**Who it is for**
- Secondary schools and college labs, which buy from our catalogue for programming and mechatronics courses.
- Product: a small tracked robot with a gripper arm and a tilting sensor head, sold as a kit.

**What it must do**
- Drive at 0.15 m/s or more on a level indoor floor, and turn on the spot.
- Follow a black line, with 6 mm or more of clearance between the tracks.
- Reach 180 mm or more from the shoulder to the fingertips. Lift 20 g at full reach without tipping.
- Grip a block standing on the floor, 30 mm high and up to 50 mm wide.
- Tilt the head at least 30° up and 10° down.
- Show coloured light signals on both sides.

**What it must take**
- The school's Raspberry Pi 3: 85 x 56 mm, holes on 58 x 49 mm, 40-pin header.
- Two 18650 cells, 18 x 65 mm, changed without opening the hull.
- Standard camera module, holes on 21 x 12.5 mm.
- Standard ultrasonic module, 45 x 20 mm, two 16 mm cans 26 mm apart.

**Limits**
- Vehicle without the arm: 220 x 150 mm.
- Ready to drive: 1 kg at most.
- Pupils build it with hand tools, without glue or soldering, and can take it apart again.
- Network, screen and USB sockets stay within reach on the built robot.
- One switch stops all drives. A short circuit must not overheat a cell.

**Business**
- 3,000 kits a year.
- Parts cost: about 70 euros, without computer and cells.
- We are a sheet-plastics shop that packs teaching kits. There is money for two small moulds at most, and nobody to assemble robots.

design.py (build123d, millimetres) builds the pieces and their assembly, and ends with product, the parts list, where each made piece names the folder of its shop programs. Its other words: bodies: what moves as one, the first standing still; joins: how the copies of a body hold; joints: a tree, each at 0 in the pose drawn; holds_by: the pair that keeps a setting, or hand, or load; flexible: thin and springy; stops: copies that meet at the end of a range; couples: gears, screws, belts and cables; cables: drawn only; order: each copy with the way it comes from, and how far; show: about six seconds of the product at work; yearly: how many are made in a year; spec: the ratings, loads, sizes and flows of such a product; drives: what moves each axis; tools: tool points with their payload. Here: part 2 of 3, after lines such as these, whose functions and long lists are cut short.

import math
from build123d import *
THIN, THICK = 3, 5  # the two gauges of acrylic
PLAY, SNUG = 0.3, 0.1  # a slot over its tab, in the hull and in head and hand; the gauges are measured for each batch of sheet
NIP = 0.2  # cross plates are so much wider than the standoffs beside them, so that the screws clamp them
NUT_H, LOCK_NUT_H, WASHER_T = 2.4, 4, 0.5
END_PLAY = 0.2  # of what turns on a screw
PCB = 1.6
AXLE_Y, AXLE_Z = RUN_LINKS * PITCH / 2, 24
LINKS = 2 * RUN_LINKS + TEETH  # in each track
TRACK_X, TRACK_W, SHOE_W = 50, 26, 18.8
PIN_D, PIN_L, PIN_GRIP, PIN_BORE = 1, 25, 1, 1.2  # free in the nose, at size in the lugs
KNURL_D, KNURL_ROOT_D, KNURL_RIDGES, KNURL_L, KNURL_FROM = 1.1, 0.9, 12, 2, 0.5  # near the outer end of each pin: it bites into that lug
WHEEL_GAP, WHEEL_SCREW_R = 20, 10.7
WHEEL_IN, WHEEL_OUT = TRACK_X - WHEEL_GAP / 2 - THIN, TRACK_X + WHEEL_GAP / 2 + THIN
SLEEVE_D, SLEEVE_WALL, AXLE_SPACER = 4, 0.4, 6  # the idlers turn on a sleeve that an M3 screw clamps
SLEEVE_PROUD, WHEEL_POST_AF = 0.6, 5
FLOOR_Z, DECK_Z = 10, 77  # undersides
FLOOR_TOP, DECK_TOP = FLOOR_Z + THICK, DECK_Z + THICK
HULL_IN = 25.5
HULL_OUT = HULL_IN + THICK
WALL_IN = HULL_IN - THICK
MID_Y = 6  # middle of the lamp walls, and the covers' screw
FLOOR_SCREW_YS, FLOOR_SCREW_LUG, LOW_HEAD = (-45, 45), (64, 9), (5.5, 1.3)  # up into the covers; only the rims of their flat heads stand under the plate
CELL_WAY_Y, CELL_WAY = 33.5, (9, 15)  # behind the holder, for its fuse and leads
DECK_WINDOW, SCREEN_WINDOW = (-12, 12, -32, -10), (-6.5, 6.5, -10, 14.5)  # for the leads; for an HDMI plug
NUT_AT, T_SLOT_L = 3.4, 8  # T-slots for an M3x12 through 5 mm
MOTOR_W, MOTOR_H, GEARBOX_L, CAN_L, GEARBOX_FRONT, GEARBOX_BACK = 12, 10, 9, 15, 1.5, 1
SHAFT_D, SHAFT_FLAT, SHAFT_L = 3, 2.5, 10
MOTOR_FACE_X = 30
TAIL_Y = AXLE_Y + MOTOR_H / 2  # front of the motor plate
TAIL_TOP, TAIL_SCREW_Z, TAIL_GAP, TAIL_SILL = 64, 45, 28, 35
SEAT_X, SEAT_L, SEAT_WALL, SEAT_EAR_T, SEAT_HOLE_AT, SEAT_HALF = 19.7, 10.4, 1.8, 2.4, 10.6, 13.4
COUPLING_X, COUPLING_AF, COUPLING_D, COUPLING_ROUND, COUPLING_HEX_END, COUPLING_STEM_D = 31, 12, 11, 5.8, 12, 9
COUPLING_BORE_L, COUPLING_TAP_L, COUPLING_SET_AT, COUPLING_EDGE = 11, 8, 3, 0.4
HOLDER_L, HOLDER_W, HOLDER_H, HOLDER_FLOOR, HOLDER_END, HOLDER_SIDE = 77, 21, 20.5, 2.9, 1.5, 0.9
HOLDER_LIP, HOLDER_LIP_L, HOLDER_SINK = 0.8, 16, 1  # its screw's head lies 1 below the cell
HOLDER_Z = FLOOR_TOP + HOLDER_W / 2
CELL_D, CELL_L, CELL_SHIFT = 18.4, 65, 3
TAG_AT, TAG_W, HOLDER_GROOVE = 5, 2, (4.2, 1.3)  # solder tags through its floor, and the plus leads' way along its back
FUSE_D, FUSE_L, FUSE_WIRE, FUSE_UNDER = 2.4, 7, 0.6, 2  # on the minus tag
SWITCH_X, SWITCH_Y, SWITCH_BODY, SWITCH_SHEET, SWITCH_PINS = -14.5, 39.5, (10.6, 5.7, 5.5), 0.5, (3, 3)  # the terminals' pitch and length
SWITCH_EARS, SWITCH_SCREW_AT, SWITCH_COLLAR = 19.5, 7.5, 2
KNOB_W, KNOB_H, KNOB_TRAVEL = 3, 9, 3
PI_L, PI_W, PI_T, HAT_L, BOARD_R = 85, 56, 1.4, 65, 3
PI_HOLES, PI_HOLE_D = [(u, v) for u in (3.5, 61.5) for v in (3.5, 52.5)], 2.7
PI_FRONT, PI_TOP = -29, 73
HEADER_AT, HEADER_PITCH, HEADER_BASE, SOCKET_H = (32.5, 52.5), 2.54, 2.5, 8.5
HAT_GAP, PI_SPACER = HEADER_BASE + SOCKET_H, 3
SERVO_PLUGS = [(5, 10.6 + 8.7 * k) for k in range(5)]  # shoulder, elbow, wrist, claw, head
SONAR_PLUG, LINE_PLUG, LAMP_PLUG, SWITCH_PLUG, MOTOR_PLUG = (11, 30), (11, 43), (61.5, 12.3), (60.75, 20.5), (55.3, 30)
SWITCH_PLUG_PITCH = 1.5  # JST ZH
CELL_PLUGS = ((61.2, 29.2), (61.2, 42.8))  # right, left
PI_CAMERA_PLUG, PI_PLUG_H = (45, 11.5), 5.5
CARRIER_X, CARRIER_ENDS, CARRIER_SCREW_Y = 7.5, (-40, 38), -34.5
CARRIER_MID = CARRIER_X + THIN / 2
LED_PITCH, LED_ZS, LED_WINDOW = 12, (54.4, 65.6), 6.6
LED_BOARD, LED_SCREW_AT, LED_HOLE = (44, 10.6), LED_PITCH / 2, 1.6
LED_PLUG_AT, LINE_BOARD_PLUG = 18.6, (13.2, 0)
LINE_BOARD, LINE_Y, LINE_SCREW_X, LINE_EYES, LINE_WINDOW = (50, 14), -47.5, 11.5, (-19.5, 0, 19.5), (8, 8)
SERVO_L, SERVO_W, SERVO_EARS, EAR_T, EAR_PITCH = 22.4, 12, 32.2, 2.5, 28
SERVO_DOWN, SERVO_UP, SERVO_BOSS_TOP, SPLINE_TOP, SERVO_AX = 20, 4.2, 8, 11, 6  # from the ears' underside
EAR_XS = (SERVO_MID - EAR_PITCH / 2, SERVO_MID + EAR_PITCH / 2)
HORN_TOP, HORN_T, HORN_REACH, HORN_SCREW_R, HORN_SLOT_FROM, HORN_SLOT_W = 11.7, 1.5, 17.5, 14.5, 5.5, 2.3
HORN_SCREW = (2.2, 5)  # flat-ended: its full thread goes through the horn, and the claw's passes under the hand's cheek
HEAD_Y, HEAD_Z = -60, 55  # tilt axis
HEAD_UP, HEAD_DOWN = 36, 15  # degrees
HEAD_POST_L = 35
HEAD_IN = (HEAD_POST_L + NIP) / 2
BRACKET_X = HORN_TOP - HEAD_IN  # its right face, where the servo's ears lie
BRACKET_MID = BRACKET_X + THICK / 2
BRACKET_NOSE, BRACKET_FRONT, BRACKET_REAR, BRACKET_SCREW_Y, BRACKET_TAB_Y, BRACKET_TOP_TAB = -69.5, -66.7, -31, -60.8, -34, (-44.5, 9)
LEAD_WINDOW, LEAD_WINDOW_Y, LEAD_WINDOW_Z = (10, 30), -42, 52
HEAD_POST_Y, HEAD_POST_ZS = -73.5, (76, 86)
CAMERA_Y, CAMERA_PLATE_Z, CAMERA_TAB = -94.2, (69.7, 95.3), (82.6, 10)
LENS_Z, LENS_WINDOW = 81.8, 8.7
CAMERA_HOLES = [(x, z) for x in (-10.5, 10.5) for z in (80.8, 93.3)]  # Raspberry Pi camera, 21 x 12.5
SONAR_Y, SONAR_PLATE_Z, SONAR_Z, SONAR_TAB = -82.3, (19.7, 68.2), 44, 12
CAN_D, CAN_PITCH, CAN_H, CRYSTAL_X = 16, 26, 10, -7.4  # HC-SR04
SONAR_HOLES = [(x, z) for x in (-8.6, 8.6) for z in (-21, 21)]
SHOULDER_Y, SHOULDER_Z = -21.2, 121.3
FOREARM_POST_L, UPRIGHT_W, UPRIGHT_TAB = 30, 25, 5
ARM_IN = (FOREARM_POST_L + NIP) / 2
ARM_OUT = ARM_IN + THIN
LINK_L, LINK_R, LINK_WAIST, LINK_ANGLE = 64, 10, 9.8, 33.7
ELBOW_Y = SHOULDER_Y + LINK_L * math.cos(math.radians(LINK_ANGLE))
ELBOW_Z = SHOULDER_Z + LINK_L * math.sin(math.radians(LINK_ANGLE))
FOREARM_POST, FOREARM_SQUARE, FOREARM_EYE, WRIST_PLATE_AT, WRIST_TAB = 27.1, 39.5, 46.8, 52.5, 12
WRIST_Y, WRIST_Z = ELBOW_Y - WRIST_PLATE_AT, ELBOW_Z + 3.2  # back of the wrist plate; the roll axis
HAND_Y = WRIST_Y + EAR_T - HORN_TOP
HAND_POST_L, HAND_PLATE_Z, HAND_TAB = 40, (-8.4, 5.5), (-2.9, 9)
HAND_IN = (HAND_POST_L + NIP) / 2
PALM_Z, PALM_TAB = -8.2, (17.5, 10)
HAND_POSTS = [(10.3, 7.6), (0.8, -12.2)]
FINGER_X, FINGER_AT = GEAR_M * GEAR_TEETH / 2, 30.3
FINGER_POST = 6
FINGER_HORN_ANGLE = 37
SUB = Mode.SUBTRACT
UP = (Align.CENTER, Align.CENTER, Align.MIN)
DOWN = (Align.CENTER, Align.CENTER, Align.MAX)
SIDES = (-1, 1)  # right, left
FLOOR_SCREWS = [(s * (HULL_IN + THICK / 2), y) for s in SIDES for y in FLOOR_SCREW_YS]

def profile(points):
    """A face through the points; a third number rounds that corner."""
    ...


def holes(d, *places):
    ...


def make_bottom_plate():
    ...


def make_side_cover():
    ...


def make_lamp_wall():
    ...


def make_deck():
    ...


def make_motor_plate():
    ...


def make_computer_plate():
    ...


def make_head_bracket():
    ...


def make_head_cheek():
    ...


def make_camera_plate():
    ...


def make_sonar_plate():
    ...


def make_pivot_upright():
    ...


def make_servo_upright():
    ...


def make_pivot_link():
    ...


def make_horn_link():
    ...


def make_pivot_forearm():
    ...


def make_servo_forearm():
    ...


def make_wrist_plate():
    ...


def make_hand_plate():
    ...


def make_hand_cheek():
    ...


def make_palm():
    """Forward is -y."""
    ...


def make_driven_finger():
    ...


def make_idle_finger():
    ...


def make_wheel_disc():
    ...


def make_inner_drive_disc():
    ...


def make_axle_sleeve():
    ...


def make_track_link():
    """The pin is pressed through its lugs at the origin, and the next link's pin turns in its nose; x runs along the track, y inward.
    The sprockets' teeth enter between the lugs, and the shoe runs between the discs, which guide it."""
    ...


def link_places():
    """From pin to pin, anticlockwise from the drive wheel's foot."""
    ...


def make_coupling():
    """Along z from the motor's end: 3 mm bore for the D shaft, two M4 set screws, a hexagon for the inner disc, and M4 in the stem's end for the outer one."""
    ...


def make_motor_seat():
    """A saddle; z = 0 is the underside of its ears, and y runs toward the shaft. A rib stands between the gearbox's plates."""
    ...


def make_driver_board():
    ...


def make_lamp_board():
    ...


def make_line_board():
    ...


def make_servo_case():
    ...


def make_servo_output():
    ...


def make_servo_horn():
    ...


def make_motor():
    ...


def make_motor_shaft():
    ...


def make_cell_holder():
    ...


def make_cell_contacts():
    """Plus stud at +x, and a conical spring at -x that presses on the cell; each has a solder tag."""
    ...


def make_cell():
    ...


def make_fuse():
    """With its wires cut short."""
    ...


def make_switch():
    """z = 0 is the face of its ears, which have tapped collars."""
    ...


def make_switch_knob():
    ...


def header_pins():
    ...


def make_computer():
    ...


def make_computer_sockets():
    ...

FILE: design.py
def make_header_socket():
    """In the driver board's coordinates, under it."""
    with BuildPart() as socket:
        with Locations((*HEADER_AT, 0)):
            Box(50.8, 5, SOCKET_H, align=DOWN)
        with Locations(*[(u, v, -SOCKET_H) for u, v in header_pins()]):
            Box(0.7, 0.7, 6.5, align=UP, mode=SUB)
    return socket.part


def make_camera():
    """About the lens; z = 0 is the board's front."""
    with BuildPart() as camera:
        with BuildSketch():
            with Locations((0, 1.5)):
                RectangleRounded(25, 24, 1.5)
            holes(2, *[(x, z - LENS_Z) for x, z in CAMERA_HOLES])
        extrude(amount=-1)
        with Locations((0, -7.5, -1)):  # socket of the 15-way flat cable
            Box(20.5, 5.5, 2.6, align=DOWN)
    return camera.part


def make_camera_lens():
    with BuildPart() as lens:
        Box(8.4, 8.4, 3, align=UP)
        Cylinder(3.6, 4.6, align=UP)
        with Locations((0, 0, 4.6)):
            Cone(0.8, 1.6, 0.6, align=DOWN, mode=SUB)
    return lens.part


def make_sonar():
    """z = 0 is the board's front."""
    with BuildPart() as board:
        with BuildSketch():
            RectangleRounded(20.4, 45.4, 1)
            holes(1.8, *SONAR_HOLES)
        extrude(amount=-PCB)
        with Locations(*[(-2, y, -PCB) for y in (-11, 0, 11)]):
            Box(4, 8.7, 1.5, align=DOWN)
        with Locations((7, 0, -PCB)):  # socket for four wires
            Box(5, 10.5, 3.5, align=DOWN)
    return board.part


def make_sonar_cans():
    bore = CAN_D - 3
    with BuildPart() as cans:
        with Locations((0, -CAN_PITCH / 2, 0), (0, CAN_PITCH / 2, 0)):
            Cylinder(CAN_D / 2, CAN_H, align=UP)
            with Locations((0, 0, CAN_H)):
                Cylinder(bore / 2, 5, align=DOWN, mode=SUB)
            with Locations((0, 0, CAN_H - 5)):
                Cone(1.5, 3.5, 2, align=UP)
        with BuildSketch(Plane.XY.offset(CAN_H - 0.6)):  # gauze
            with Locations((0, -CAN_PITCH / 2), (0, CAN_PITCH / 2)):
                for k in range(-3, 4):
                    chord = 2 * math.sqrt((bore / 2 + 0.5) ** 2 - (1.6 * k) ** 2)
                    with Locations((1.6 * k, 0)):
                        Rectangle(0.3, chord)
                    with Locations((0, 1.6 * k)):
                        Rectangle(chord, 0.3)
        extrude(amount=0.3)
        with BuildSketch():  # crystal
            with Locations((CRYSTAL_X, 0)):
                SlotOverall(10, 3.4, rotation=90)
        extrude(amount=2.8)
    return cans.part


# ================================================================ standard parts
PAN_HEADS = {1.4: (2.7, 1.16), 2: (4, 1.6), 2.2: (4.2, 1.83), 2.5: (5, 2.1), 3: (5.6, 2.4), 4: (8, 3.1)}
NUTS = {2: (4, 1.6), 3: (5.5, NUT_H)}


def make_screw(d, length, tapping=False):
    across, high = PAN_HEADS[d]
    point = (0.1 * d, 0.8 * d) if tapping else (0.38 * d, 0.12 * d)
    with BuildPart() as screw:
        with BuildSketch(Plane.XZ):
            add(profile([(0, -length), (point[0], -length), (d / 2, point[1] - length), (d / 2, 0), (across / 2, 0), (across / 2, high, 0.4 * high), (0, high)]))
        revolve(axis=Axis.Z)
        with Locations((0, 0, high)):
            Box(0.55 * across, 0.11 * across, 0.55 * high, align=DOWN, mode=SUB)
            Box(0.11 * across, 0.55 * across, 0.55 * high, align=DOWN, mode=SUB)
    return screw.part


def make_countersunk_screw(length):
    with BuildPart() as screw:
        Cylinder(1.5, length, align=DOWN)
        Cone(1.5, 3.36, 1.86, align=DOWN)
        with BuildSketch():
            RegularPolygon(1, 6, major_radius=False)
        extrude(amount=-1.3, mode=SUB)
    return screw.part


def make_low_head_screw(length):
    across, high = LOW_HEAD
    with BuildPart() as screw:
        Cylinder(1.5, length, align=DOWN)
        chamfer(screw.edges().sort_by(Axis.Z)[0], 0.35)
        Cylinder(across / 2, high, align=UP)
        with BuildSketch(Plane.XY.offset(high)):
            RegularPolygon(0.75, 6, major_radius=False)
        extrude(amount=-1.5, mode=SUB)
    return screw.part


def make_set_screw():
    with BuildPart() as screw:
        Cylinder(2, 4, align=DOWN)
        chamfer(screw.edges().sort_by(Axis.Z)[0], 0.75)
        with BuildSketch():
            RegularPolygon(1, 6, major_radius=False)
        extrude(amount=-1.5, mode=SUB)
    return screw.part


def make_standoff(d, af, length, deep, stud=0):
    """Hexagon from z = 0, flats across x, tapped at both ends or with a stud at the lower one."""
    with BuildPart() as standoff:
        Cylinder(0.59 * af, length, align=UP)
        chamfer(standoff.edges().filter_by(GeomType.CIRCLE), 0.08 * af)
        with BuildSketch():
            RegularPolygon(af / 2, 6, major_radius=False, rotation=30)
        extrude(amount=length, mode=Mode.INTERSECT)
        with Locations((0, 0, length)):
            Cylinder(d / 2, deep, align=DOWN, mode=SUB)
        if stud:
            Cylinder(d / 2, stud, align=DOWN)
        else:
            Cylinder(d / 2, deep, align=UP, mode=SUB)
    return standoff.part


def make_nut(d, lock=False):
    af, high = NUTS[d]
    with BuildPart() as nut:
        Cylinder(0.58 * af, high, align=UP)
        chamfer(nut.edges().filter_by(GeomType.CIRCLE), 0.075 * af)
        with BuildSketch():
            RegularPolygon(af / 2, 6, major_radius=False)
        extrude(amount=high, mode=Mode.INTERSECT)
        if lock:
            Cylinder(2.6, LOCK_NUT_H, align=UP)
            fillet(nut.edges().sort_by(Axis.Z)[-1], 0.5)
        Cylinder(d / 2, LOCK_NUT_H, align=UP, mode=SUB)
    return nut.part


def make_track_pin():
    """It goes in with its plain end, at z = 0, first."""
    with BuildPart() as pin:
        Cylinder(PIN_D / 2, PIN_L, align=UP)
        chamfer(pin.edges().filter_by(GeomType.CIRCLE), 0.1)
        with BuildSketch(Plane.XY.offset(PIN_L - KNURL_FROM)):
            Polygon(*[Vector((KNURL_D, KNURL_ROOT_D)[k % 2] / 2, 0).rotate(Axis.Z, 180 * k / KNURL_RIDGES) for k in range(2 * KNURL_RIDGES)], align=None)
        extrude(amount=-KNURL_L)
    return pin.part


def make_ring(bore, outside, high):
    with BuildPart() as ring:
        Cylinder(outside / 2, high, align=UP)
        Cylinder(bore / 2, high, align=UP, mode=SUB)
    return ring.part


# ================================================================ places
X, Y, Z = Vector(1, 0, 0), Vector(0, 1, 0), Vector(0, 0, 1)


def at(x, y, z, axis=Z, turned=None):
    """A piece's z along axis, and its x along turned."""
    return Location(Plane((x, y, z), x_dir=turned or (Y if abs(axis.X) > 0.5 else X), z_dir=axis))


def inner(side, x, thick):
    """The lower x of a plate that lies from x outward on that side."""
    return x if side > 0 else -x - thick


FLIP = Rot(180, 0, 0)
LINK_WAY = Vector(0, math.cos(math.radians(LINK_ANGLE)), math.sin(math.radians(LINK_ANGLE)))
FINGER_WAY = Vector(-math.sin(math.radians(FINGER_HORN_ANGLE)), -math.cos(math.radians(FINGER_HORN_ANGLE)), 0)
SERVO_X = ARM_IN - EAR_T
PALM_UNDER = WRIST_Z + PALM_Z
FINGER_Y = HAND_Y - FINGER_AT
FINGER_Z = PALM_UNDER + THIN + EAR_T - HORN_TOP - THIN
PIVOT_NUT_X = ARM_OUT + WASHER_T + THIN + END_PLAY

# shoulder, elbow, wrist, claw, head: the ears' underside on the axis, the shaft's way, the lead's way, the horn's way
SERVOS = [((SERVO_X, SHOULDER_Y, SHOULDER_Z), X, Z, LINK_WAY),
          ((SERVO_X, ELBOW_Y, ELBOW_Z), X, Y, -LINK_WAY),
          ((0, WRIST_Y + EAR_T, WRIST_Z), -Y, Z, X),
          ((-FINGER_X, FINGER_Y, PALM_UNDER + THIN + EAR_T), -Z, -Y, FINGER_WAY),
          ((BRACKET_X, HEAD_Y, HEAD_Z), -X, Z, -Z)]
CASES = [at(*p, shaft, lead) for p, shaft, lead, horn in SERVOS]
HORNS = [at(*p, shaft, horn) for p, shaft, lead, horn in SERVOS]
WHEELS = [(s, y) for y in (AXLE_Y, -AXLE_Y) for s in SIDES]  # right and left drive wheel, right and left idler
SPOKES = [(s, y, AXLE_Z + k * WHEEL_SCREW_R) for s, y in WHEELS for k in SIDES]
LAMPS = [at(s * (WALL_IN - PCB), MID_Y, z, s * X, k * s * Y) for s in SIDES for k, z in zip((1, -1), LED_ZS)]  # data runs toward their +x
TRACK_LINKS = [at(s * TRACK_X, 0, AXLE_Z, X) * p for s in SIDES for p in link_places()]
HOLDERS = [at(s * HULL_OUT, 0, HOLDER_Z, s * X, -Y) for s in SIDES]  # plus to the front on both sides
FUSE_X = HOLDER_END + 0.4 + FUSE_WIRE / 2 - HOLDER_L / 2  # its wire lies on the minus tag
SWITCH = at(SWITCH_X, SWITCH_Y, DECK_Z)
MOTORS = [at(s * MOTOR_FACE_X, AXLE_Y, AXLE_Z, s * X, s * Z) for s in SIDES]
SEATS = [at(s * SEAT_X, TAIL_Y - NIP, AXLE_Z, -Y, -s * Z) for s in SIDES]
PI = at(CARRIER_X - PI_SPACER, PI_FRONT, PI_TOP, -X, Y)
HAT = PI * Pos(0, 0, PI_T + HAT_GAP)
CAMERA = at(0, CAMERA_Y + THICK, LENS_Z, -Y)
SONAR = at(0, SONAR_Y + THIN, SONAR_Z, -Y)

if __name__ == "__main__":
    cover, wall, cheek, hand_cheek = make_side_cover(), make_lamp_wall(), make_head_cheek(), make_hand_cheek()
    disc, inner_disc, sleeve, axle_spacer = make_wheel_disc(), make_inner_drive_disc(), make_axle_sleeve(), make_ring(3.2, 7, AXLE_SPACER)
    link, pin, coupling, seat, lamp = make_track_link(), make_track_pin(), make_coupling(), make_motor_seat(), make_lamp_board()
    case, output, horn, motor, shaft = make_servo_case(), make_servo_output(), make_servo_horn(), make_motor(), make_motor_shaft()
    holder, contacts, cell, fuse = make_cell_holder(), make_cell_contacts(), make_cell(), make_fuse()
    m2x8, m2x10, m25x6, m25x12, m4x8 = make_screw(2, 8), make_screw(2, 10), make_screw(2.5, 6), make_screw(2.5, 12), make_screw(4, 8)
    m3x6, m3x8, m3x10, m3x12, m3x45 = (make_screw(3, length) for length in (6, 8, 10, 12, 45))
    tap14x45, tap22x9, horn_screw = make_screw(1.4, 4.5, True), make_screw(2.2, 9.5, True), make_screw(*HORN_SCREW)
    m2_nut, m3_nut, lock_nut, set_screw, sunk = make_nut(2), make_nut(3), make_nut(3, True), make_set_screw(), make_countersunk_screw(10)
    low_head = make_low_head_screw(12)
    wheel_post, head_post, hand_post = make_standoff(3, WHEEL_POST_AF, WHEEL_GAP, 8), make_standoff(3, 5.5, HEAD_POST_L, 8), make_standoff(3, 5.5, HAND_POST_L, 8)
    board_post, spacer, washer = make_standoff(2.5, 5, HAT_GAP, HAT_GAP / 2), make_ring(2.7, 5, PI_SPACER), make_ring(3.2, 7, WASHER_T)

    assembly = Compound(children=[
        at(0, 0, FLOOR_Z) * make_bottom_plate(),  # Bottom plate-1
        *[at(inner(s, HULL_IN, THICK), 0, 0, X) * cover for s in SIDES],  # Side cover
        *[at(inner(s, WALL_IN, THICK), MID_Y, 0, X) * wall for s in SIDES],  # Lamp wall
        at(0, 0, DECK_Z) * make_deck(),  # Deck-1
        *[at(s * HULL_OUT, MID_Y, DECK_Z + THICK / 2, s * X) * m3x12 for s in SIDES],  # Deck screw
        *[at(s * (HULL_IN - NUT_AT), MID_Y, DECK_Z + THICK / 2, -s * X, Z) * m3_nut for s in SIDES],  # Deck nut
        SWITCH * make_switch(),  # Main switch-1
        SWITCH * Pos(-KNOB_TRAVEL / 2, 0, 0) * make_switch_knob(),  # Switch knob-1
        *[SWITCH * Pos(s * SWITCH_SCREW_AT, 0, THICK) * m2x8 for s in SIDES],  # Switch screw
        at(0, TAIL_Y + THICK, 0, -Y) * make_motor_plate(),  # Motor plate-1
        *[at(s * HULL_OUT, TAIL_Y + THICK / 2, TAIL_SCREW_Z, s * X) * m3x12 for s in SIDES],  # Tail screw
        *[at(s * (HULL_IN - NUT_AT), TAIL_Y + THICK / 2, TAIL_SCREW_Z, -s * X) * m3_nut for s in SIDES],  # Tail nut
        *[at(x, y, FLOOR_Z, -Z) * low_head for x, y in FLOOR_SCREWS],  # Floor screw
        *[at(x, y, FLOOR_TOP + NUT_AT) * m3_nut for x, y in FLOOR_SCREWS],  # Floor nut

        *[p * motor for p in MOTORS],  # Motor
        *[at(s * MOTOR_FACE_X, AXLE_Y, AXLE_Z, s * X, Z) * shaft for s in SIDES],  # Motor shaft
        *[p * seat for p in SEATS],  # Motor seat
        *[p * Pos(k * SEAT_HOLE_AT, 0, SEAT_EAR_T) * m2x10 for p in SEATS for k in SIDES],  # Seat screw
        *[p * Pos(k * SEAT_HOLE_AT, 0, -THICK - NIP) * FLIP * m2_nut for p in SEATS for k in SIDES],  # Seat nut
        *[at(s * COUPLING_X, AXLE_Y, AXLE_Z, s * X) * coupling for s in SIDES],  # Coupling
        *[at(s * (COUPLING_X + COUPLING_SET_AT), AXLE_Y, AXLE_Z + k * (r + 4), k * Z) * set_screw for s in SIDES for k, r in ((1, SHAFT_FLAT - SHAFT_D / 2), (-1, SHAFT_D / 2))],  # Set screw
        *[at(inner(s, WHEEL_IN, THIN), AXLE_Y, AXLE_Z, X) * inner_disc for s in SIDES],  # Inner drive disc
        *[at(inner(s, x, THIN), y, AXLE_Z, X) * disc for x, wheels in ((WHEEL_OUT - THIN, WHEELS), (WHEEL_IN, WHEELS[2:])) for s, y in wheels],  # Wheel disc
        *[at(s * WHEEL_OUT, AXLE_Y, AXLE_Z, s * X) * m4x8 for s in SIDES],  # Hub screw
        *[at(s * (WHEEL_IN + THIN), y, z, s * X, Z) * wheel_post for s, y, z in SPOKES],  # Wheel standoff
        *[at(s * WHEEL_OUT, y, z, s * X) * m3x8 for s, y, z in SPOKES],  # Outer wheel screw
        *[at(s * WHEEL_IN, y, z, -s * X) * m3x8 for s, y, z in SPOKES],  # Inner wheel screw
        *[at(s * (WHEEL_OUT + SLEEVE_PROUD), -AXLE_Y, AXLE_Z, s * X) * m3x45 for s in SIDES],  # Idler axle
        *[at(s * (HULL_OUT + AXLE_SPACER), -AXLE_Y, AXLE_Z, s * X) * sleeve for s in SIDES],  # Axle sleeve
        *[at(s * HULL_OUT, -AXLE_Y, AXLE_Z, s * X) * axle_spacer for s in SIDES],  # Axle spacer
        *[at(s * HULL_IN, -AXLE_Y, AXLE_Z, -s * X) * washer for s in SIDES],  # Axle washer
        *[at(s * (HULL_IN - WASHER_T), -AXLE_Y, AXLE_Z, -s * X) * lock_nut for s in SIDES],  # Axle nut
        *[p * link for p in TRACK_LINKS],  # Track link
        *[at(*p.position, SIDES[k // LINKS] * X) * Pos(0, 0, -PIN_L / 2) * pin for k, p in enumerate(TRACK_LINKS)],  # Track pin

        *[p * holder for p in HOLDERS],  # Cell holder
        *[p * contacts for p in HOLDERS],  # Cell contacts
        *[p * Pos(FUSE_X, 0, -FUSE_UNDER) * Rot(90, 0, 0) * fuse for p in HOLDERS],  # Cell fuse
        *[p * Pos(CELL_SHIFT - CELL_L / 2, 0, HOLDER_FLOOR + CELL_D / 2) * Rot(0, 90, 0) * cell for p in HOLDERS],  # Cell
        *[p * Pos(0, 0, HOLDER_FLOOR - HOLDER_SINK - 0.04) * sunk for p in HOLDERS],  # Holder screw
        *[p * Pos(0, 0, -THICK) * FLIP * m3_nut for p in HOLDERS],  # Holder nut
        *[p * lamp for p in LAMPS],  # Lamp board
        *[p * Pos(k * LED_SCREW_AT, 0, 0) * FLIP * tap14x45 for p in LAMPS for k in SIDES],  # Lamp screw
        at(0, LINE_Y, FLOOR_TOP) * make_line_board(),  # Line board-1
        at(-LINE_SCREW_X, LINE_Y, FLOOR_Z, -Z) * m3x10,  # Line screw-1
        at(-LINE_SCREW_X, LINE_Y, FLOOR_TOP + PCB) * m3_nut,  # Line nut-1
        at(CARRIER_X, 0, 0, X) * make_computer_plate(),  # Computer plate-1
        at(CARRIER_MID, CARRIER_SCREW_Y, FLOOR_Z, -Z) * m3x12,  # Carrier screw-1
        at(CARRIER_MID, CARRIER_SCREW_Y, FLOOR_TOP + NUT_AT) * m3_nut,  # Carrier nut-1
        PI * make_computer(),  # Computer-1
        PI * make_computer_sockets(),  # Computer sockets-1
        *[PI * Pos(u, v, -PI_SPACER) * spacer for u, v in PI_HOLES],  # Computer spacer
        *[PI * Pos(u, v, -PI_SPACER - THIN) * FLIP * m25x12 for u, v in PI_HOLES],  # Computer screw
        *[PI * Pos(u, v, PI_T) * board_post for u, v in PI_HOLES],  # Board standoff
        HAT * make_driver_board(),  # Driver board-1
        HAT * make_header_socket(),  # Header socket-1
        *[HAT * Pos(u, v, PCB) * m25x6 for u, v in PI_HOLES],  # Board screw

        *[p * case for p in CASES],  # Servo
        *[p * output for p in HORNS],  # Servo output
        *[p * horn for p in HORNS],  # Horn
        *[p * Pos(x, 0, EAR_T + THIN) * m2x8 for p in CASES[:4] for x in EAR_XS],  # Ear screw
        *[CASES[4] * Pos(x, 0, EAR_T) * m2x10 for x in EAR_XS],  # Long ear screw
        *[p * Pos(x, 0, z) * FLIP * m2_nut for p, z in zip(CASES, (0, 0, 0, 0, -THICK)) for x in EAR_XS],  # Ear nut
        *[p * Pos(0, 0, HORN_TOP + THIN) * m2x8 for p in HORNS[:4]],  # Spline screw
        HORNS[4] * Pos(0, 0, HORN_TOP + THICK) * m2x10,  # Long spline screw-1
        *[p * Pos(HORN_SCREW_R, 0, HORN_TOP + THIN) * horn_screw for p in HORNS[:4]],  # Horn screw
        HORNS[4] * Pos(HORN_SCREW_R, 0, HORN_TOP + THICK) * tap22x9,  # Long horn screw-1

        at(BRACKET_X, 0, 0, X) * make_head_bracket(),  # Head bracket-1
        at(BRACKET_MID, BRACKET_SCREW_Y, FLOOR_Z, -Z) * m3x12,  # Bracket screw-1
        at(BRACKET_MID, BRACKET_SCREW_Y, FLOOR_TOP + NUT_AT) * m3_nut,  # Bracket nut-1
        *[at(inner(s, HEAD_IN, THICK), 0, 0, X) * cheek for s in SIDES],  # Head cheek
        *[at(-HEAD_IN, HEAD_POST_Y, z, X) * head_post for z in HEAD_POST_ZS],  # Head standoff
        *[at(s * (HEAD_IN + THICK), HEAD_POST_Y, z, s * X, Y + Z) * m3x12 for s in SIDES for z in HEAD_POST_ZS],  # Head screw
        at(0, CAMERA_Y + THICK, 0, -Y) * make_camera_plate(),  # Camera plate-1
        CAMERA * make_camera(),  # Camera-1
        CAMERA * make_camera_lens(),  # Camera lens-1
        *[CAMERA * Pos(x, z - LENS_Z, -1) * FLIP * tap14x45 for x, z in CAMERA_HOLES],  # Camera screw
        at(0, SONAR_Y + THIN, 0, -Y) * make_sonar_plate(),  # Sonar plate-1
        SONAR * make_sonar(),  # Sonar-1
        SONAR * make_sonar_cans(),  # Sonar cans-1
        *[SONAR * Pos(x, z, -PCB) * FLIP * tap14x45 for x, z in SONAR_HOLES],  # Sonar screw

        at(-ARM_OUT, SHOULDER_Y, SHOULDER_Z, X) * make_pivot_upright(),  # Pivot upright-1
        at(ARM_IN, SHOULDER_Y, SHOULDER_Z, X) * make_servo_upright(),  # Servo upright-1
        *[at(s * (ARM_IN + THIN / 2), SHOULDER_Y, DECK_Z, -Z) * m3x12 for s in SIDES],  # Upright screw
        *[at(s * (ARM_IN + THIN / 2), SHOULDER_Y, DECK_TOP + NUT_AT) * m3_nut for s in SIDES],  # Upright nut
        at(-ARM_OUT - WASHER_T - THIN, SHOULDER_Y, SHOULDER_Z, X, LINK_WAY) * make_pivot_link(),  # Pivot link-1
        at(SERVO_X + HORN_TOP, SHOULDER_Y, SHOULDER_Z, X, LINK_WAY) * make_horn_link(),  # Horn link-1
        *[at(-ARM_IN, y, z, X) * m3x12 for y, z in ((SHOULDER_Y, SHOULDER_Z), (ELBOW_Y, ELBOW_Z))],  # Pivot screw
        *[at(-ARM_OUT, y, z, -X) * washer for y, z in ((SHOULDER_Y, SHOULDER_Z), (ELBOW_Y, ELBOW_Z))],  # Pivot washer
        *[at(-PIVOT_NUT_X, y, z, -X, Z) * lock_nut for y, z in ((SHOULDER_Y, SHOULDER_Z), (ELBOW_Y, ELBOW_Z))],  # Pivot lock nut
        at(-ARM_IN, ELBOW_Y, ELBOW_Z, -X, -Y) * make_pivot_forearm(),  # Pivot forearm-1
        at(ARM_OUT, ELBOW_Y, ELBOW_Z, -X, -Y) * make_servo_forearm(),  # Servo forearm-1
        at(-ARM_IN, ELBOW_Y - FOREARM_POST, ELBOW_Z, X) * make_standoff(3, 5.5, FOREARM_POST_L, 8),  # Forearm standoff-1

        *[at(s * ARM_OUT, ELBOW_Y - FOREARM_POST, ELBOW_Z, s * X, Y + Z) * m3x10 for s in SIDES],  # Forearm screw
        at(0, WRIST_Y, WRIST_Z, -Y) * make_wrist_plate(),  # Wrist plate-1

        at(0, HAND_Y, WRIST_Z, -Y) * make_hand_plate(),  # Hand plate-1
        *[at(inner(s, HAND_IN, THIN) + THIN, HAND_Y, WRIST_Z, -X, -Y) * hand_cheek for s in SIDES],  # Hand cheek
        *[at(-HAND_IN, HAND_Y - u, WRIST_Z + v, X) * hand_post for u, v in HAND_POSTS],  # Hand standoff
        *[at(s * (HAND_IN + THIN), HAND_Y - u, WRIST_Z + v, s * X, Y + Z) * m3x10 for s in SIDES for u, v in HAND_POSTS],  # Hand screw
        at(0, HAND_Y, PALM_UNDER) * make_palm(),  # Palm-1
        at(FINGER_X, FINGER_Y, PALM_UNDER - FINGER_POST) * make_standoff(3, 5.5, FINGER_POST, 4.5, 8),  # Finger post-1
        at(FINGER_X, FINGER_Y, PALM_UNDER + THIN) * m3x6,  # Post screw-1
        at(FINGER_X, FINGER_Y, FINGER_Z, -Z) * lock_nut,  # Finger lock nut-1
        at(-FINGER_X, FINGER_Y, FINGER_Z) * make_driven_finger(),  # Driven finger-1
        at(FINGER_X, FINGER_Y, FINGER_Z) * make_idle_finger(),  # Idle finger-1
    ])


# ================================================================ the product
def copies(name, *numbers):
    return [f"{name}-{n}" for n in numbers]


def put(names, way, travel):
    return {"put": names if isinstance(names, list) else [names], "from": list(way), "travel": travel}


def group(name, *steps):
    return {"group": name, "steps": list(steps)}


def acrylic(name, finish="#58585c plastic"):
    return {"folder": name.lower().replace(" ", "_"), "material": "acrylic", "finish": finish}


def standoff(d, length, deep, material, grams):
    pitch = 0.5 if d == 3 else 0.45
    return {"bought": f"hexagon standoff M{d} x {length:g}, female-female, {material}", "material": material, "finish": "brass" if material == "brass" else "black plastic", "grams": grams,
            "threads": [{"male": False, "d": d, "pitch": pitch, "from": [0, 0, a], "to": [0, 0, b]} for a, b in ((0, deep), (length, length - deep))]}


def servo_steps(n, plate):
    """Servo n on its plate; the nuts lie close to its case, and are held with flat pliers."""
    shaft, ears = SERVOS[n - 1][1], (2 * n - 1, 2 * n)
    return [{"put": [plate]}, put([f"Servo-{n}", f"Servo output-{n}"], -shaft, 20), put(copies("Ear screw", *ears), shaft, 12), put(copies("Ear nut", *ears), -shaft, 25)]


def wheel_steps(n, inner_disc):
    out, pair = WHEELS[n - 1][0] * X, (2 * n - 1, 2 * n)
    return [{"put": [inner_disc]}, put(copies("Wheel standoff", *pair), out, 10), put(copies("Inner wheel screw", *pair), -out, 12),
            put(f"Wheel disc-{n}", out, 10), put(copies("Outer wheel screw", *pair), out, 12)]


def from_the_side(name, n):
    """Held over its slots in the bottom plate, and lowered."""
    return {"put": [name], "path": [[0, 0, THICK + PLAY], list(30 * SIDES[n - 1] * X)]}


def wall_steps(n):
    out = SIDES[n - 1] * X
    return [group(f"wall {n}", {"put": [f"Lamp wall-{n}"]}, put(copies("Lamp board", 2 * n - 1, 2 * n), -out, 10), put(copies("Lamp screw", *range(4 * n - 3, 4 * n + 1)), -out, 10)),
            from_the_side(f"@wall {n}", n)]


def cover_steps(n):
    """The cell's lead is plugged in before its cover is set; each nut goes in just before its screw."""
    out, feet = SIDES[n - 1] * X, (2 * n - 1, 2 * n)
    return [group(f"holder {n}", {"put": [f"Cell holder-{n}", f"Cell contacts-{n}"]}, put(f"Cell fuse-{n}", -out, 8)),
            group(f"cover {n}", {"put": [f"Side cover-{n}"]}, put(f"@holder {n}", out, 10), put(f"Holder screw-{n}", out, 32), put(f"Holder nut-{n}", -out, 8)),
            from_the_side(f"@cover {n}", n), put(f"Deck nut-{n}", Z, 20), put(f"Deck screw-{n}", out, 16),
            put(copies("Floor nut", *feet), out, 30), put(copies("Floor screw", *feet), -Z, 16)]


def track_steps(n):
    first, steps = (n - 1) * LINKS + 1, []
    for k, place in enumerate(TRACK_LINKS[first - 1:n * LINKS], first):
        steps += [put(f"Track link-{k}", on(place, 0, -1, 0) - place.position, 8), put(f"Track pin-{k}", SIDES[n - 1] * X, TRACK_W + 2)]
    return [steps[0], *steps[2:], steps[1]]


def drive_steps(n):
    """The idler's axle is pushed forward until the track is taut, and then tightened; with the head tilted up, a spanner holds its nut from below."""
    out = SIDES[n - 1] * X
    return [put(f"Coupling-{n}", out, 15), put(f"Set screw-{2 * n - 1}", Z, 8), put(f"Set screw-{2 * n}", -Z, 8),
            group(f"drive wheel {n}", *wheel_steps(n, f"Inner drive disc-{n}")), put(f"@drive wheel {n}", out, 32), put(f"Hub screw-{n}", out, 12),
            group(f"idler {n}", *wheel_steps(n + 2, f"Wheel disc-{n + 4}"), put(f"Axle sleeve-{n}", out, 30), put(f"Idler axle-{n}", out, 45), put(f"Axle spacer-{n}", -out, 16)),
            put(f"@idler {n}", out, 30), put(f"Axle washer-{n}", -out, 9), put(f"Axle nut-{n}", -out, 8), *track_steps(n), put(f"Cell-{n}", out, 40)]


def wheel_copies(n):
    return [c for name in ("Wheel standoff", "Outer wheel screw", "Inner wheel screw") for c in copies(name, 2 * n - 1, 2 * n)]


def servo_copies(n):
    return [f"Servo-{n}", *copies("Ear screw", 2 * n - 1, 2 * n), *copies("Ear nut", 2 * n - 1, 2 * n)]


def horn_copies(n):
    return [f"{name}-{n}" for name in ("Servo output", "Horn", "Spline screw", "Horn screw")]


def ribbon(d, colours, *through):
    """Wires side by side. Each point is (body, place, heading); a point without a body lies on the hull."""
    points, across, before = [], None, None
    for body, place, way in [p if len(p) == 3 else ("hull", *p) for p in through]:
        way = Vector(way).normalized()
        side = way.cross(X if abs(way.X) < 0.9 else Y).normalized()
        carried = across - (before + way) * (across.dot(way) / max(1 + before.dot(way), 0.01)) if points else side
        across = carried.normalized() if abs(way.X) >= 0.9 else side * math.copysign(1, side.dot(carried))
        points.append((body, Vector(place), before := way, across))
    return [{"d": d, "finish": f"{colour} plastic",
             "through": [[body, [round(v, 2) for v in place + across * d * (k - (len(colours) - 1) / 2)], [round(v, 2) for v in way]] for body, place, way, across in points]}
            for k, colour in enumerate(colours)]


def on(place, x, y, z):
    return (place * Pos(x, y, z)).position


def plug(at_uv, high):
    return on(HAT, *at_uv, PCB + high)


def servo_lead(n, body, *route):
    """From servo n, round to its pins at the driver board's front edge."""
    end, outlet = plug((0, SERVO_PLUGS[n - 1][1]), 1.3), on(CASES[n - 1], SERVO_AX - 0.5, 0, 4 - SERVO_DOWN)
    return ribbon(1, (BROWN, RED, ORANGE), (body, outlet, SERVOS[n - 1][2]), *route, (end + (0, -9 - 1.4 * n, 5), -Z), (end + (0, -4 - 1.4 * n, 0), Y), (end, Y))


def through_deck(x):
    return [((x, SHOULDER_Y - 1, DECK_TOP + 11), -Z), ((x, DECK_WINDOW[2] + 6, DECK_Z + 2.5), -Y - Z)]


def down_the_arm(x):
    """The leads cross elbow and shoulder on their axes, so that they bend there and keep their length."""
    elbow, shoulder = Vector(x, ELBOW_Y, ELBOW_Z), Vector(x, SHOULDER_Y, SHOULDER_Z)
    return [("upper arm", elbow, -Z), ("upper arm", elbow - 18 * LINK_WAY - 4 * Z, -LINK_WAY), ("upper arm", shoulder + 22 * LINK_WAY + 3 * Z, -LINK_WAY),
            (shoulder, -Z - 0.3 * Y), *through_deck(x)]


def motor_lead(n, pole):
    """Between the cells' plugs to the tail, and under the USB plugs to a terminal."""
    k = 2 * n + pole / 2 - 3  # its place among the four
    start, x = plug((MOTOR_PLUG[0], MOTOR_PLUG[1] - 2 * k), 5.5), SIDES[n - 1] * (MOTOR_FACE_X - GEARBOX_L - CAN_L - 2)
    end, over = Vector(x, AXLE_Y, AXLE_Z + 4 * pole), AXLE_Z + 9.5
    last = [(end + (0, 0, 1.5), -Z), (end, -Z)] if pole > 0 else [(end + (0, -3.5, 8), -Z), (end + (0, -3.5, 3), -Z), (end - 0.5 * Y, Y)]
    return ribbon(1, [RED if pole > 0 else BLACK], (start, -X), ((-22 - k, start.Y + 3, 38), Y - Z), ((-22 - k, 36, 36.5), Y), ((-16.5 - k, 55, over), Y),
                  ((-10, 63 + k, over), X), *last)


def cell_lead(n):
    """Four wires a pole, from behind the holder straight into the hull; the left ones pass under the computer."""
    holder, (u, v), out, wires = HOLDERS[n - 1], CELL_PLUGS[n - 1], SIDES[n - 1] * X, []
    groove = [(on(holder, x, -TAG_AT, HOLDER_GROOVE[1] / 2), Y) for x in (HOLDER_L / 2 - HOLDER_END - 0.4, CELL_WAY[0] / 2 - CELL_WAY_Y)]
    for pole, colour, start in ((1, RED, groove), (-1, BLACK, [(on(holder, FUSE_X, -TAG_AT - 0.5, -FUSE_UNDER), -out)])):
        end, inside = plug((u, v + 2.1 * pole), 6.5), on(holder, 1.4 * (pole - 1) - CELL_WAY_Y, -TAG_AT, -THICK - 0.5)
        under = [((18, 44.5 - 2.1 * pole, 22), -Z - 0.3 * X), *[((x, 44.5 - 2.1 * pole, FLOOR_TOP + 0.9), -X) for x in (9, -13)]] if n == 2 else []
        wires += ribbon(1, [colour] * 4, *start, (inside, -out), *under, ((-24 + 2 * n, 42.5 - 2.1 * pole, end.Z - 7), Z), (end + (-6.5, 3.5, 0), -Y), (end, X))
    return wires


def switch_lead(k):
    """From the terminal for off (-1), the common one (0) or that for on (1)."""
    start, end = on(SWITCH, k * SWITCH_PINS[0], 0, -SWITCH_BODY[2] - SWITCH_PINS[1]), plug((SWITCH_PLUG[0] + k * SWITCH_PLUG_PITCH, SWITCH_PLUG[1]), 4.5)
    return ribbon(0.9, [BLACK], (start, -Z), ((-20.5, 44 - 2 * k, 58), -Z), (end + (-3.5, 3, 1.5 * k - 1.2), -Y), (end, X))


def lamp_socket(n, side):
    return on(LAMPS[n], side * (LED_PLUG_AT + 2.6), 0, -1.5)


def lamp_lead(a, b, *route):
    start, end = lamp_socket(a, 1), lamp_socket(b, -1)
    return ribbon(0.9, [RED] * 3, (start, (0, start.Y - MID_Y, 0)), *route, (end, (0, MID_Y - end.Y, 0)))


def sensor_lead(wires, socket, *route):
    """Ends upright in a socket near the driver board's front edge."""
    return ribbon(0.9, [RED] * wires, *route, (plug(socket, 8) + (0, -14, 4), Y), (plug(socket, 8) - 4.4 * Y, Y), (plug(socket, 3.6), X))


BROWN, RED, ORANGE, BLACK = "#3d2416", "#9c1f19", "#c8601a", "black"
LAMP_LEAD_X = WALL_IN - PCB - 1.5
ARM_LEAD_XS = (-8.6, -9.9, -11.2)  # between the servos' floors and the pivot screws' heads
CABLES = [
    *servo_lead(1, "hull", ((-4.5, SHOULDER_Y + 5, SHOULDER_Z + 10.5), Y), ((-5.5, SHOULDER_Y + 10, SHOULDER_Z + 5), -Z), ((-6, SHOULDER_Y + 9, SHOULDER_Z - 17), -Z), *through_deck(-7.2)),
    *servo_lead(2, "forearm", ("forearm", (-5, ELBOW_Y + 11, ELBOW_Z + 5.5), Z), ("forearm", (-7, ELBOW_Y + 5.5, ELBOW_Z + 11), -Y),
                ("forearm", (ARM_LEAD_XS[0], ELBOW_Y, ELBOW_Z + 6), -Z), *down_the_arm(ARM_LEAD_XS[0])),
    *servo_lead(3, "forearm", ("forearm", (-4, WRIST_Y + 23, WRIST_Z + 11), Y - X), ("forearm", (ARM_LEAD_XS[1], ELBOW_Y - 12, ELBOW_Z + 11), Y), *down_the_arm(ARM_LEAD_XS[1])),
    *servo_lead(4, "hand", ("hand", (-5.5, FINGER_Y - 10.2, WRIST_Z + 13.3), X), ("hand", (-1, FINGER_Y - 5.5, WRIST_Z + 13.3), Y), ("hand", (3, FINGER_Y + 10, WRIST_Z + 13.3), 0.55 * Y + X),
                ("forearm", (0, WRIST_Y + 6, WRIST_Z + 15.5), 0.6 * Y - X), ("forearm", (ARM_LEAD_XS[2], ELBOW_Y - 14, ELBOW_Z + 11), Y), *down_the_arm(ARM_LEAD_XS[2])),
    *servo_lead(5, "hull", ((10, HEAD_Y + 6, HEAD_Z + 11), Y), ((8, LEAD_WINDOW_Y - 2, HEAD_Z - 2), -Z), ((BRACKET_MID, LEAD_WINDOW_Y - 2, LEAD_WINDOW_Z - 9), -X)),
    *[wire for n in (1, 2) for pole in SIDES for wire in motor_lead(n, pole)],
    *cell_lead(1), *cell_lead(2), *switch_lead(-1), *switch_lead(0), *switch_lead(1),
    *ribbon(0.9, [RED] * 3, (plug(LAMP_PLUG, 1.7) + 2.5 * Y, Y), (plug(LAMP_PLUG, 1.7) + (-1.5, 8.5, 0), Y - X), (plug(LAMP_PLUG, 1.7) + (-7, 7, -4.6), -Y), (lamp_socket(0, -1), -Y)),
    *lamp_lead(0, 1, ((-LAMP_LEAD_X, MID_Y - 27, sum(LED_ZS) / 2), Z)),
    *lamp_lead(1, 3, ((-LAMP_LEAD_X - 3, 42, LED_ZS[1]), Y), ((-LAMP_LEAD_X + 3, 49, PI_TOP - 2), Z + 0.5 * X), ((0, 49, PI_TOP + 2), X), ((LAMP_LEAD_X, 40, PI_TOP - 3), -Y - Z)),
    *lamp_lead(3, 2, ((LAMP_LEAD_X, MID_Y - 27, sum(LED_ZS) / 2), -Z)),
    *sensor_lead(5, LINE_PLUG, ((LINE_BOARD_PLUG[0], LINE_Y + LINE_BOARD_PLUG[1], FLOOR_TOP + PCB + 3.6), Z), ((BRACKET_MID, LEAD_WINDOW_Y + 1.5, LEAD_WINDOW_Z - 10), -X)),
    *sensor_lead(4, SONAR_PLUG, ("head", on(SONAR, 7, 0, -PCB - 3.5), Y), ("head", on(SONAR, 7, -5, -PCB - 8), -Z), ((7, LEAD_WINDOW_Y, LEAD_WINDOW_Z - 10), Z),
                 ((BRACKET_MID, LEAD_WINDOW_Y + 1, LEAD_WINDOW_Z - 3), -X)),
    *ribbon(0.3, [BLACK], ("head", on(CAMERA, 0, -10.2, -2.3), -Z), ("head", on(CAMERA, 0, -12, -4.5), Y), ("head", (7, HEAD_POST_Y, HEAD_POST_ZS[0] - 6), Y + 0.4 * Z),
            ((7, LEAD_WINDOW_Y - 2, LEAD_WINDOW_Z + 13), -Z), ((BRACKET_MID, LEAD_WINDOW_Y + 2, LEAD_WINDOW_Z + 6), -X), ((BRACKET_X - 0.8, BRACKET_REAR - 4, LEAD_WINDOW_Z + 6), Y),
            (on(PI, *PI_CAMERA_PLUG, PI_T + PI_PLUG_H) + (-3.6, -4, 0), Y), (on(PI, *PI_CAMERA_PLUG, PI_T + PI_PLUG_H), X))]  # the camera's flat cable

SERVO = "hobby servo micro 13 g, metal gears, 180 deg, 0.18 N m and 0.7 A at stall, 5 V"
GEAR_MOTOR = "micro metal gear motor N20, 150:1, 6 V, 100 rpm, 0.2 N m and 1 A at stall"
HOLDER = "snap-in holder for one 18650 cell, closed sides, one screw, solder tags and lead groove at the back, 3.7 V 5 A"
SWITCH_UNIT = "panel slide switch SS-12F15, two positions with detent, ears tapped M2, 50 V 0.5 A"
COMPUTER, CAMERA_UNIT, SONAR_UNIT = "Raspberry Pi 3 B+ computer, 5 V 6 W", "Raspberry Pi camera module, 5 megapixels", "ultrasonic sensor module HC-SR04, 5 V"
PLATES = ["Bottom plate", "Side cover", "Lamp wall", "Deck", "Motor plate", "Computer plate", "Head bracket", "Head cheek", "Camera plate", "Sonar plate",
          "Pivot upright", "Servo upright", "Pivot link", "Horn link", "Pivot forearm", "Servo forearm", "Wrist plate", "Hand plate", "Hand cheek", "Palm",
          "Driven finger", "Idle finger", "Wheel disc", "Inner drive disc"]
HARDWARE = {
    "ISO7045 M2x8": ["Ear screw", "Spline screw", "Switch screw"], "ISO7045 M2x10": ["Long ear screw", "Long spline screw", "Seat screw"],
    "ISO7045 M2.5x6": ["Board screw"], "ISO7045 M2.5x12": ["Computer screw"], "ISO7045 M3x6": ["Post screw"],
    "ISO7045 M3x8": ["Outer wheel screw", "Inner wheel screw"], "ISO7045 M3x10": ["Forearm screw", "Hand screw", "Line screw"],
    "ISO7045 M3x12": ["Head screw", "Tail screw", "Bracket screw", "Carrier screw", "Deck screw", "Upright screw", "Pivot screw"],
    "ISO7045 M4x8": ["Hub screw"], "ISO10642 M3x10": ["Holder screw"], "ISO4026 M4x4": ["Set screw"],
    "TAPPING 1.4x4.5": ["Sonar screw", "Lamp screw", "Camera screw"], "TAPPING 2.2x9.5": ["Long horn screw"],
    "ISO4032 M2": ["Ear nut", "Seat nut"], "ISO4032 M3": ["Deck nut", "Tail nut", "Floor nut", "Holder nut", "Line nut", "Bracket nut", "Carrier nut", "Upright nut"],
    "ISO10511 M3": ["Pivot lock nut", "Finger lock nut", "Axle nut"], "NYLON M3": ["Pivot washer"], "ISO7089 M3": ["Axle washer"]}
SERVO_DRIVE = {"rated": 0.06, "peak": 0.18, "speed": 600, "brake": False}
TRACK_DRIVE = {"rated": 0.07, "peak": 0.2, "speed": 600, "brake": False}

product = {
    "name": "Tracked robot with gripper arm",
    "yearly": 3000,
    "pieces": {
        **{name: acrylic(name) for name in PLATES},
        "Side cover": acrylic("Side cover", "#58585c translucent plastic"),
        "Track link": {"folder": "track_link", "material": "HDPE", "finish": "#2b2b2e plastic"},
        "Motor seat": {"folder": "motor_seat", "material": "ABS", "finish": "black plastic"},
        "Coupling": {"folder": "coupling", "material": "brass C360", "finish": "brass"},
        "Axle sleeve": {"folder": "axle_sleeve", "material": "brass C260", "finish": "brass"},
        "Driver board": {"folder": "driver_board", "material": "FR4"},
        "Lamp board": {"folder": "lamp_board", "material": "FR4"},
        "Line board": {"folder": "line_board", "material": "FR4", "finish": "#c0202a plastic"},
        "Servo": {"bought": SERVO, "material": "pa6, glass-filled", "finish": "black plastic", "grams": 12.5},
        "Servo output": {"bought": SERVO, "material": "brass", "finish": "nickel", "grams": 0.7,
                         "threads": [{"male": False, "d": 2, "pitch": 0.4, "from": [0, 0, SPLINE_TOP], "to": [0, 0, SPLINE_TOP - 5]}]},
        "Horn": {"bought": "servo horn, one arm, 21 teeth", "material": "pom", "finish": "black plastic", "grams": 0.3},
        "Motor": {"bought": GEAR_MOTOR, "material": "steel", "finish": "zinc steel", "grams": 8.5},
        "Motor shaft": {"bought": GEAR_MOTOR, "material": "steel", "finish": "steel", "grams": 1.5},
        "Cell holder": {"bought": HOLDER, "material": "black plastic", "finish": "black plastic", "grams": 7},
        "Cell contacts": {"bought": HOLDER, "material": "spring steel, nickel plated", "finish": "nickel", "grams": 0.7, "flexible": True},
        "Cell": {"bought": "CELL 18650", "finish": "#9be03c plastic", "grams": 45},
        "Cell fuse": {"bought": "subminiature axial fuse 2.4 x 7, 7 A 125 V, fast, to solder in", "material": "ceramic", "finish": "#3f8f4a plastic", "grams": 0.15},
        "Main switch": {"bought": SWITCH_UNIT, "material": "steel", "finish": "nickel", "grams": 1.1,
                        "threads": [{"male": False, "d": 2, "pitch": 0.4, "from": [s * SWITCH_SCREW_AT, 0, 0], "to": [s * SWITCH_SCREW_AT, 0, -SWITCH_COLLAR]} for s in SIDES]},
        "Switch knob": {"bought": SWITCH_UNIT, "material": "pom", "finish": "black plastic", "grams": 0.2},
        "Computer": {"bought": COMPUTER, "material": "FR4", "finish": "#1d7a3a plastic", "grams": 28},
        "Computer sockets": {"bought": COMPUTER, "material": "steel", "finish": "nickel", "grams": 17},
        "Header socket": {"bought": "40-way socket strip in two rows, 2.54 mm pitch, 8.5 mm high", "material": "pbt, glass-filled", "finish": "black plastic", "grams": 1.7},
        "Camera": {"bought": CAMERA_UNIT, "material": "FR4", "finish": "#1d7a3a plastic", "grams": 2.5},
        "Camera lens": {"bought": CAMERA_UNIT, "material": "PC", "finish": "black plastic", "grams": 0.5},
        "Sonar": {"bought": SONAR_UNIT, "material": "FR4", "finish": "#1c3f8f plastic", "grams": 4.5},
        "Sonar cans": {"bought": SONAR_UNIT, "material": "aluminium", "finish": "aluminium", "grams": 4},
        "Wheel standoff": standoff(3, WHEEL_GAP, 8, "brass", 3),
        "Head standoff": standoff(3, HEAD_POST_L, 8, "nylon", 1),
        "Board standoff": standoff(2.5, HAT_GAP, HAT_GAP / 2, "brass", 1.6),
        "Forearm standoff": standoff(3, FOREARM_POST_L, 8, "nylon", 0.8),
        "Hand standoff": standoff(3, HAND_POST_L, 8, "nylon", 1.1),
        "Finger post": {"bought": "male-female hexagon standoff M3 x 6 + 8, brass", "material": "brass", "finish": "brass", "grams": 1.5,
                        "threads": [{"male": True, "d": 3, "pitch": 0.5, "from": [0, 0, -0.75], "to": [0, 0, -8]},
                                    {"male": False, "d": 3, "pitch": 0.5, "from": [0, 0, FINGER_POST], "to": [0, 0, 1.5]}]},
        "Idler axle": {"bought": "cross-recessed pan head screw DIN 7985, M3, 45 long", "material": "steel", "finish": "zinc steel", "grams": 2.3,
                       "threads": [{"male": True, "d": 3, "pitch": 0.5, "from": [0, 0, -1], "to": [0, 0, -45]}]},
        "Track pin": {"bought": f"knurled link pin {PIN_D} x {PIN_L}, straight knurl {KNURL_D} x {KNURL_L} at one end", "material": "steel", "finish": "steel", "grams": 0.15},
        "Floor screw": {"bought": "hexagon socket screw with extra low head, M3, 12 long, head 5.5 x 1.3", "material": "steel", "finish": "blackened steel", "grams": 0.7,
                        "threads": [{"male": True, "d": 3, "pitch": 0.5, "from": [0, 0, -1], "to": [0, 0, -12]}]},
        "Horn screw": {"bought": "thread-forming screw for plastics, 2.2 x 5, cross-recessed pan head, flat end", "material": "steel", "finish": "zinc steel", "grams": 0.3,
                       "threads": [{"male": True, "d": HORN_SCREW[0], "pitch": -0.98, "from": [0, 0, 0], "to": [0, 0, -HORN_SCREW[1]]}]},
        "Axle spacer": {"bought": "round spacer M3 x 6, bore 3.2, outside 7, aluminium", "material": "aluminium", "finish": "aluminium", "grams": 0.5},
        "Computer spacer": {"bought": "round spacer M2.5 x 3, bore 2.7, outside 5, nylon", "material": "nylon", "finish": "white plastic", "grams": 0.05},
        **{name: {"bought": size} for size, names in HARDWARE.items() for name in names}},
    "bodies": {
        "hull": ["Bottom plate-1"],
        **{f"{side} drive wheel": [f"Motor shaft-{n}", f"Coupling-{n}", *copies("Set screw", 2 * n - 1, 2 * n), f"Inner drive disc-{n}", f"Wheel disc-{n}",
                                   f"Hub screw-{n}", *wheel_copies(n)] for n, side in ((1, "right"), (2, "left"))},
        **{f"{side} idler": [*copies("Wheel disc", n + 2, n + 4), *wheel_copies(n + 2)] for n, side in ((1, "right"), (2, "left"))},
        "head": [*copies("Head cheek", 1, 2), *copies("Head standoff", 1, 2), *copies("Head screw", 1, 2, 3, 4), "Camera plate-1", "Camera-1", "Camera lens-1",
                 *copies("Camera screw", 1, 2, 3, 4), "Sonar plate-1", "Sonar-1", "Sonar cans-1", *copies("Sonar screw", 1, 2, 3, 4),
                 "Servo output-5", "Horn-5", "Long spline screw-1", "Long horn screw-1"],
        "upper arm": ["Horn link-1", "Pivot link-1", *horn_copies(1), *horn_copies(2)],
        "forearm": ["Servo forearm-1", "Pivot forearm-1", "Forearm standoff-1", *copies("Forearm screw", 1, 2), "Wrist plate-1", *servo_copies(2), *servo_copies(3),
                    "Pivot screw-2", "Pivot washer-2", "Pivot lock nut-2"],
        "hand": ["Hand plate-1", *copies("Hand cheek", 1, 2), *copies("Hand standoff", 1, 2), *copies("Hand screw", 1, 2, 3, 4), "Palm-1", *horn_copies(3), *servo_copies(4),
                 "Finger post-1", "Post screw-1", "Finger lock nut-1"],
        "driven finger": ["Driven finger-1", *horn_copies(4)],
        "idle finger": ["Idle finger-1"],
        "knob": ["Switch knob-1"]},
    "joins": [["Header socket-1", "Driver board-1", "solder"], *[[f"Cell holder-{n}", f"Cell-{n}", "snap"] for n in (1, 2)],
              *[[f"Cell fuse-{n}", f"Cell contacts-{n}", "solder"] for n in (1, 2)],
              *[[f"Track link-{k}", f"Track pin-{k}", "press"] for k in range(1, 2 * LINKS + 1)]],
    "joints": [
        *[{"name": f"{side} track", "type": "hinge", "on": "hull", "moves": f"{side} drive wheel", "at": [s * TRACK_X, AXLE_Y, AXLE_Z], "axis": [1, 0, 0]} for s, side in zip(SIDES, ("right", "left"))],
        *[{"name": f"{side} idler", "type": "hinge", "on": "hull", "moves": f"{side} idler", "at": [s * TRACK_X, -AXLE_Y, AXLE_Z], "axis": [1, 0, 0]} for s, side in zip(SIDES, ("right", "left"))],
        {"name": "head", "type": "hinge", "on": "hull", "moves": "head", "at": [0, HEAD_Y, HEAD_Z], "axis": [1, 0, 0], "range": [-HEAD_UP, HEAD_DOWN]},  # its cheeks meet the deck and the bottom plate just beyond
        {"name": "shoulder", "type": "hinge", "on": "hull", "moves": "upper arm", "at": [0, SHOULDER_Y, SHOULDER_Z], "axis": [1, 0, 0], "range": [-LINK_ANGLE, 180 - LINK_ANGLE]},
        {"name": "elbow", "type": "hinge", "on": "upper arm", "moves": "forearm", "at": [0, ELBOW_Y, ELBOW_Z], "axis": [1, 0, 0], "range": [-175, 5]},
        {"name": "wrist", "type": "hinge", "on": "forearm", "moves": "hand", "at": [0, HAND_Y, WRIST_Z], "axis": [0, -1, 0], "range": [-90, 90]},
        {"name": "claw", "type": "hinge", "on": "hand", "moves": "driven finger", "at": [-FINGER_X, FINGER_Y, FINGER_Z], "axis": [0, 0, -1], "range": [-11, 118]},  # the tips meet at -8, and the rest takes up backlash; the fingers meet the hand's cheeks at 122
        {"name": "idle finger", "type": "hinge", "on": "hand", "moves": "idle finger", "at": [FINGER_X, FINGER_Y, FINGER_Z], "axis": [0, 0, -1]},
        {"name": "main switch", "type": "slide", "on": "hull", "moves": "knob", "at": [SWITCH_X, SWITCH_Y, DECK_Z], "axis": [1, 0, 0], "range": [0, KNOB_TRAVEL],
         "holds_by": ["Switch knob-1", "Main switch-1"]}],
    "stops": [{"joint": "main switch", "at": end, "between": ["Switch knob-1", "Main switch-1"]} for end in (0, KNOB_TRAVEL)],
    "couples": [
        {"follows": "idle finger", "drive": "claw", "ratio": -1, "between": ["Idle finger-1", "Driven finger-1"]},
        # each track is a chain: all its links and pins run round the outer and the inner discs of both wheels
        *[{"follows": f"{side} idler", "drive": f"{side} track", "between": discs, "belt": f"{name}-{k}"} for n, side in ((1, "right"), (2, "left"))
          for discs in (copies("Wheel disc", n + 2, n), [f"Wheel disc-{n + 4}", f"Inner drive disc-{n}"])
          for name in ("Track link", "Track pin") for k in range((n - 1) * LINKS + 1, n * LINKS + 1)]],
    "drives": [
        {"joint": "right track", "by": ["Motor-1", "Motor shaft-1"], **TRACK_DRIVE},
        {"joint": "left track", "by": ["Motor-2", "Motor shaft-2"], **TRACK_DRIVE},
        *[{"joint": joint, "by": [f"Servo-{n}", f"Servo output-{n}"], **SERVO_DRIVE} for n, joint in enumerate(("shoulder", "elbow", "wrist", "claw", "head"), 1)]],
    "tools": [{"on": "Palm-1", "at": [0, FINGER_Y - 42, FINGER_Z + THIN / 2], "payload_kg": 0.02}],
    # 7.4 V (8.4 full), 3 A at work, 6.9 A for the seconds in which all drives stall: two cells, each through a 7 A fuse at its holder to J12 or J13 (four contacts a pole, 1.7 A each),
    #   in series on the driver board. The main switch (J14, three wires) works Q1 and Q2, which cut all drives and block reversed cells.
    #   U6 watches each cell, and opens the return at deep discharge or when a cell is out; the switch resets it in its off position.
    #   Track motors, 6 V by pulses, 1 A each at stall (1.2 A in a pulse): two bridges of 4 A transistors (Q11 to Q18) behind gate drivers U2 and U7; a self-resetting fuse each (F1, F2); J10, two wires each.
    # 5 V, 5 A: step-down converter U1, 4.3 A at the peak. Servos 0.7 A each at stall: PWM chip U4, fuses F3 to F7, J2 to J6, a flat three-wire lead each, 240 long (the claw's 340).
    #   Twelve lamps 0.72 A: F8, J9, chained by three-wire jumpers. Sonar 15 mA: J7, four wires.
    # 5 V, 3 A: step-down converter U5, behind diode D2, so that the computer's own supply feeds no drive. Computer 1.2 A, through the header.
    # 3.3 V, 0.6 A: regulator U3. PWM chip; line sensor 65 mA: J8, five wires. The camera hangs on the computer by its flat cable.
    # The servos hold their own potentiometers; there are no brakes, track encoders or fans.
    "cables": CABLES,
    "order": [
        {"put": ["Bottom plate-1"]}, put("Line board-1", Z, 10), put("Line screw-1", -Z, 14), put("Line nut-1", Z, 8),
        group("camera", {"put": ["Camera plate-1"]}, put(["Camera-1", "Camera lens-1"], Y, 10), put(copies("Camera screw", 1, 2, 3, 4), Y, 10)),
        group("sonar", {"put": ["Sonar plate-1"]}, put(["Sonar-1", "Sonar cans-1"], Y, 15), put(copies("Sonar screw", 1, 2, 3, 4), Y, 10)),
        group("head", {"put": ["Head bracket-1"]}, put(["Servo-5", "Servo output-5"], -Y, 25), put(copies("Long ear screw", 1, 2), -X, 20),
              put(copies("Ear nut", 9, 10), X, 20), put("Horn-5", -X, 8), put("Head cheek-1", -X, 8), put(["Long spline screw-1", "Long horn screw-1"], -X, 14),
              put("@camera", X, 45), put("@sonar", X, 45), put(copies("Head standoff", 1, 2), X, 45), put(copies("Head screw", 1, 2), -X, 14),
              put("Head cheek-2", X, 10), put(copies("Head screw", 3, 4), X, 14)),
        put("@head", Z, 20), put("Bracket nut-1", X, 40), put("Bracket screw-1", -Z, 16),
        group("driver", {"put": ["Driver board-1"]}, put("Header socket-1", X, 10)),
        group("computer", {"put": ["Computer plate-1"]}, put(copies("Computer screw", 1, 2, 3, 4), X, 16), put(copies("Computer spacer", 1, 2, 3, 4), -X, 12),
              put(["Computer-1", "Computer sockets-1"], -X, 12), put(copies("Board standoff", 1, 2, 3, 4), -X, 20), put("@driver", -X, 20), put(copies("Board screw", 1, 2, 3, 4), -X, 12)),
        put("@computer", Z, 95), put("Carrier nut-1", X, 30), put("Carrier screw-1", -Z, 16),
        *wall_steps(1), *wall_steps(2),
        group("shoulder", *servo_steps(1, "Servo upright-1"), put("Horn-1", X, 8)),
        group("wrist", *servo_steps(3, "Wrist plate-1")),
        group("forearm", *servo_steps(2, "Servo forearm-1"), put("Horn-2", X, 8), put("@wrist", -X, 35), put("Forearm standoff-1", -X, 35), put("Forearm screw-2", X, 14)),
        group("pivot side", {"put": ["Pivot link-1"]}, put(copies("Pivot washer", 1, 2), X, 5), put(["Pivot upright-1", "Pivot forearm-1"], X, 8),
              put(copies("Pivot screw", 1, 2), X, 16), put(copies("Pivot lock nut", 1, 2), -X, 10)),
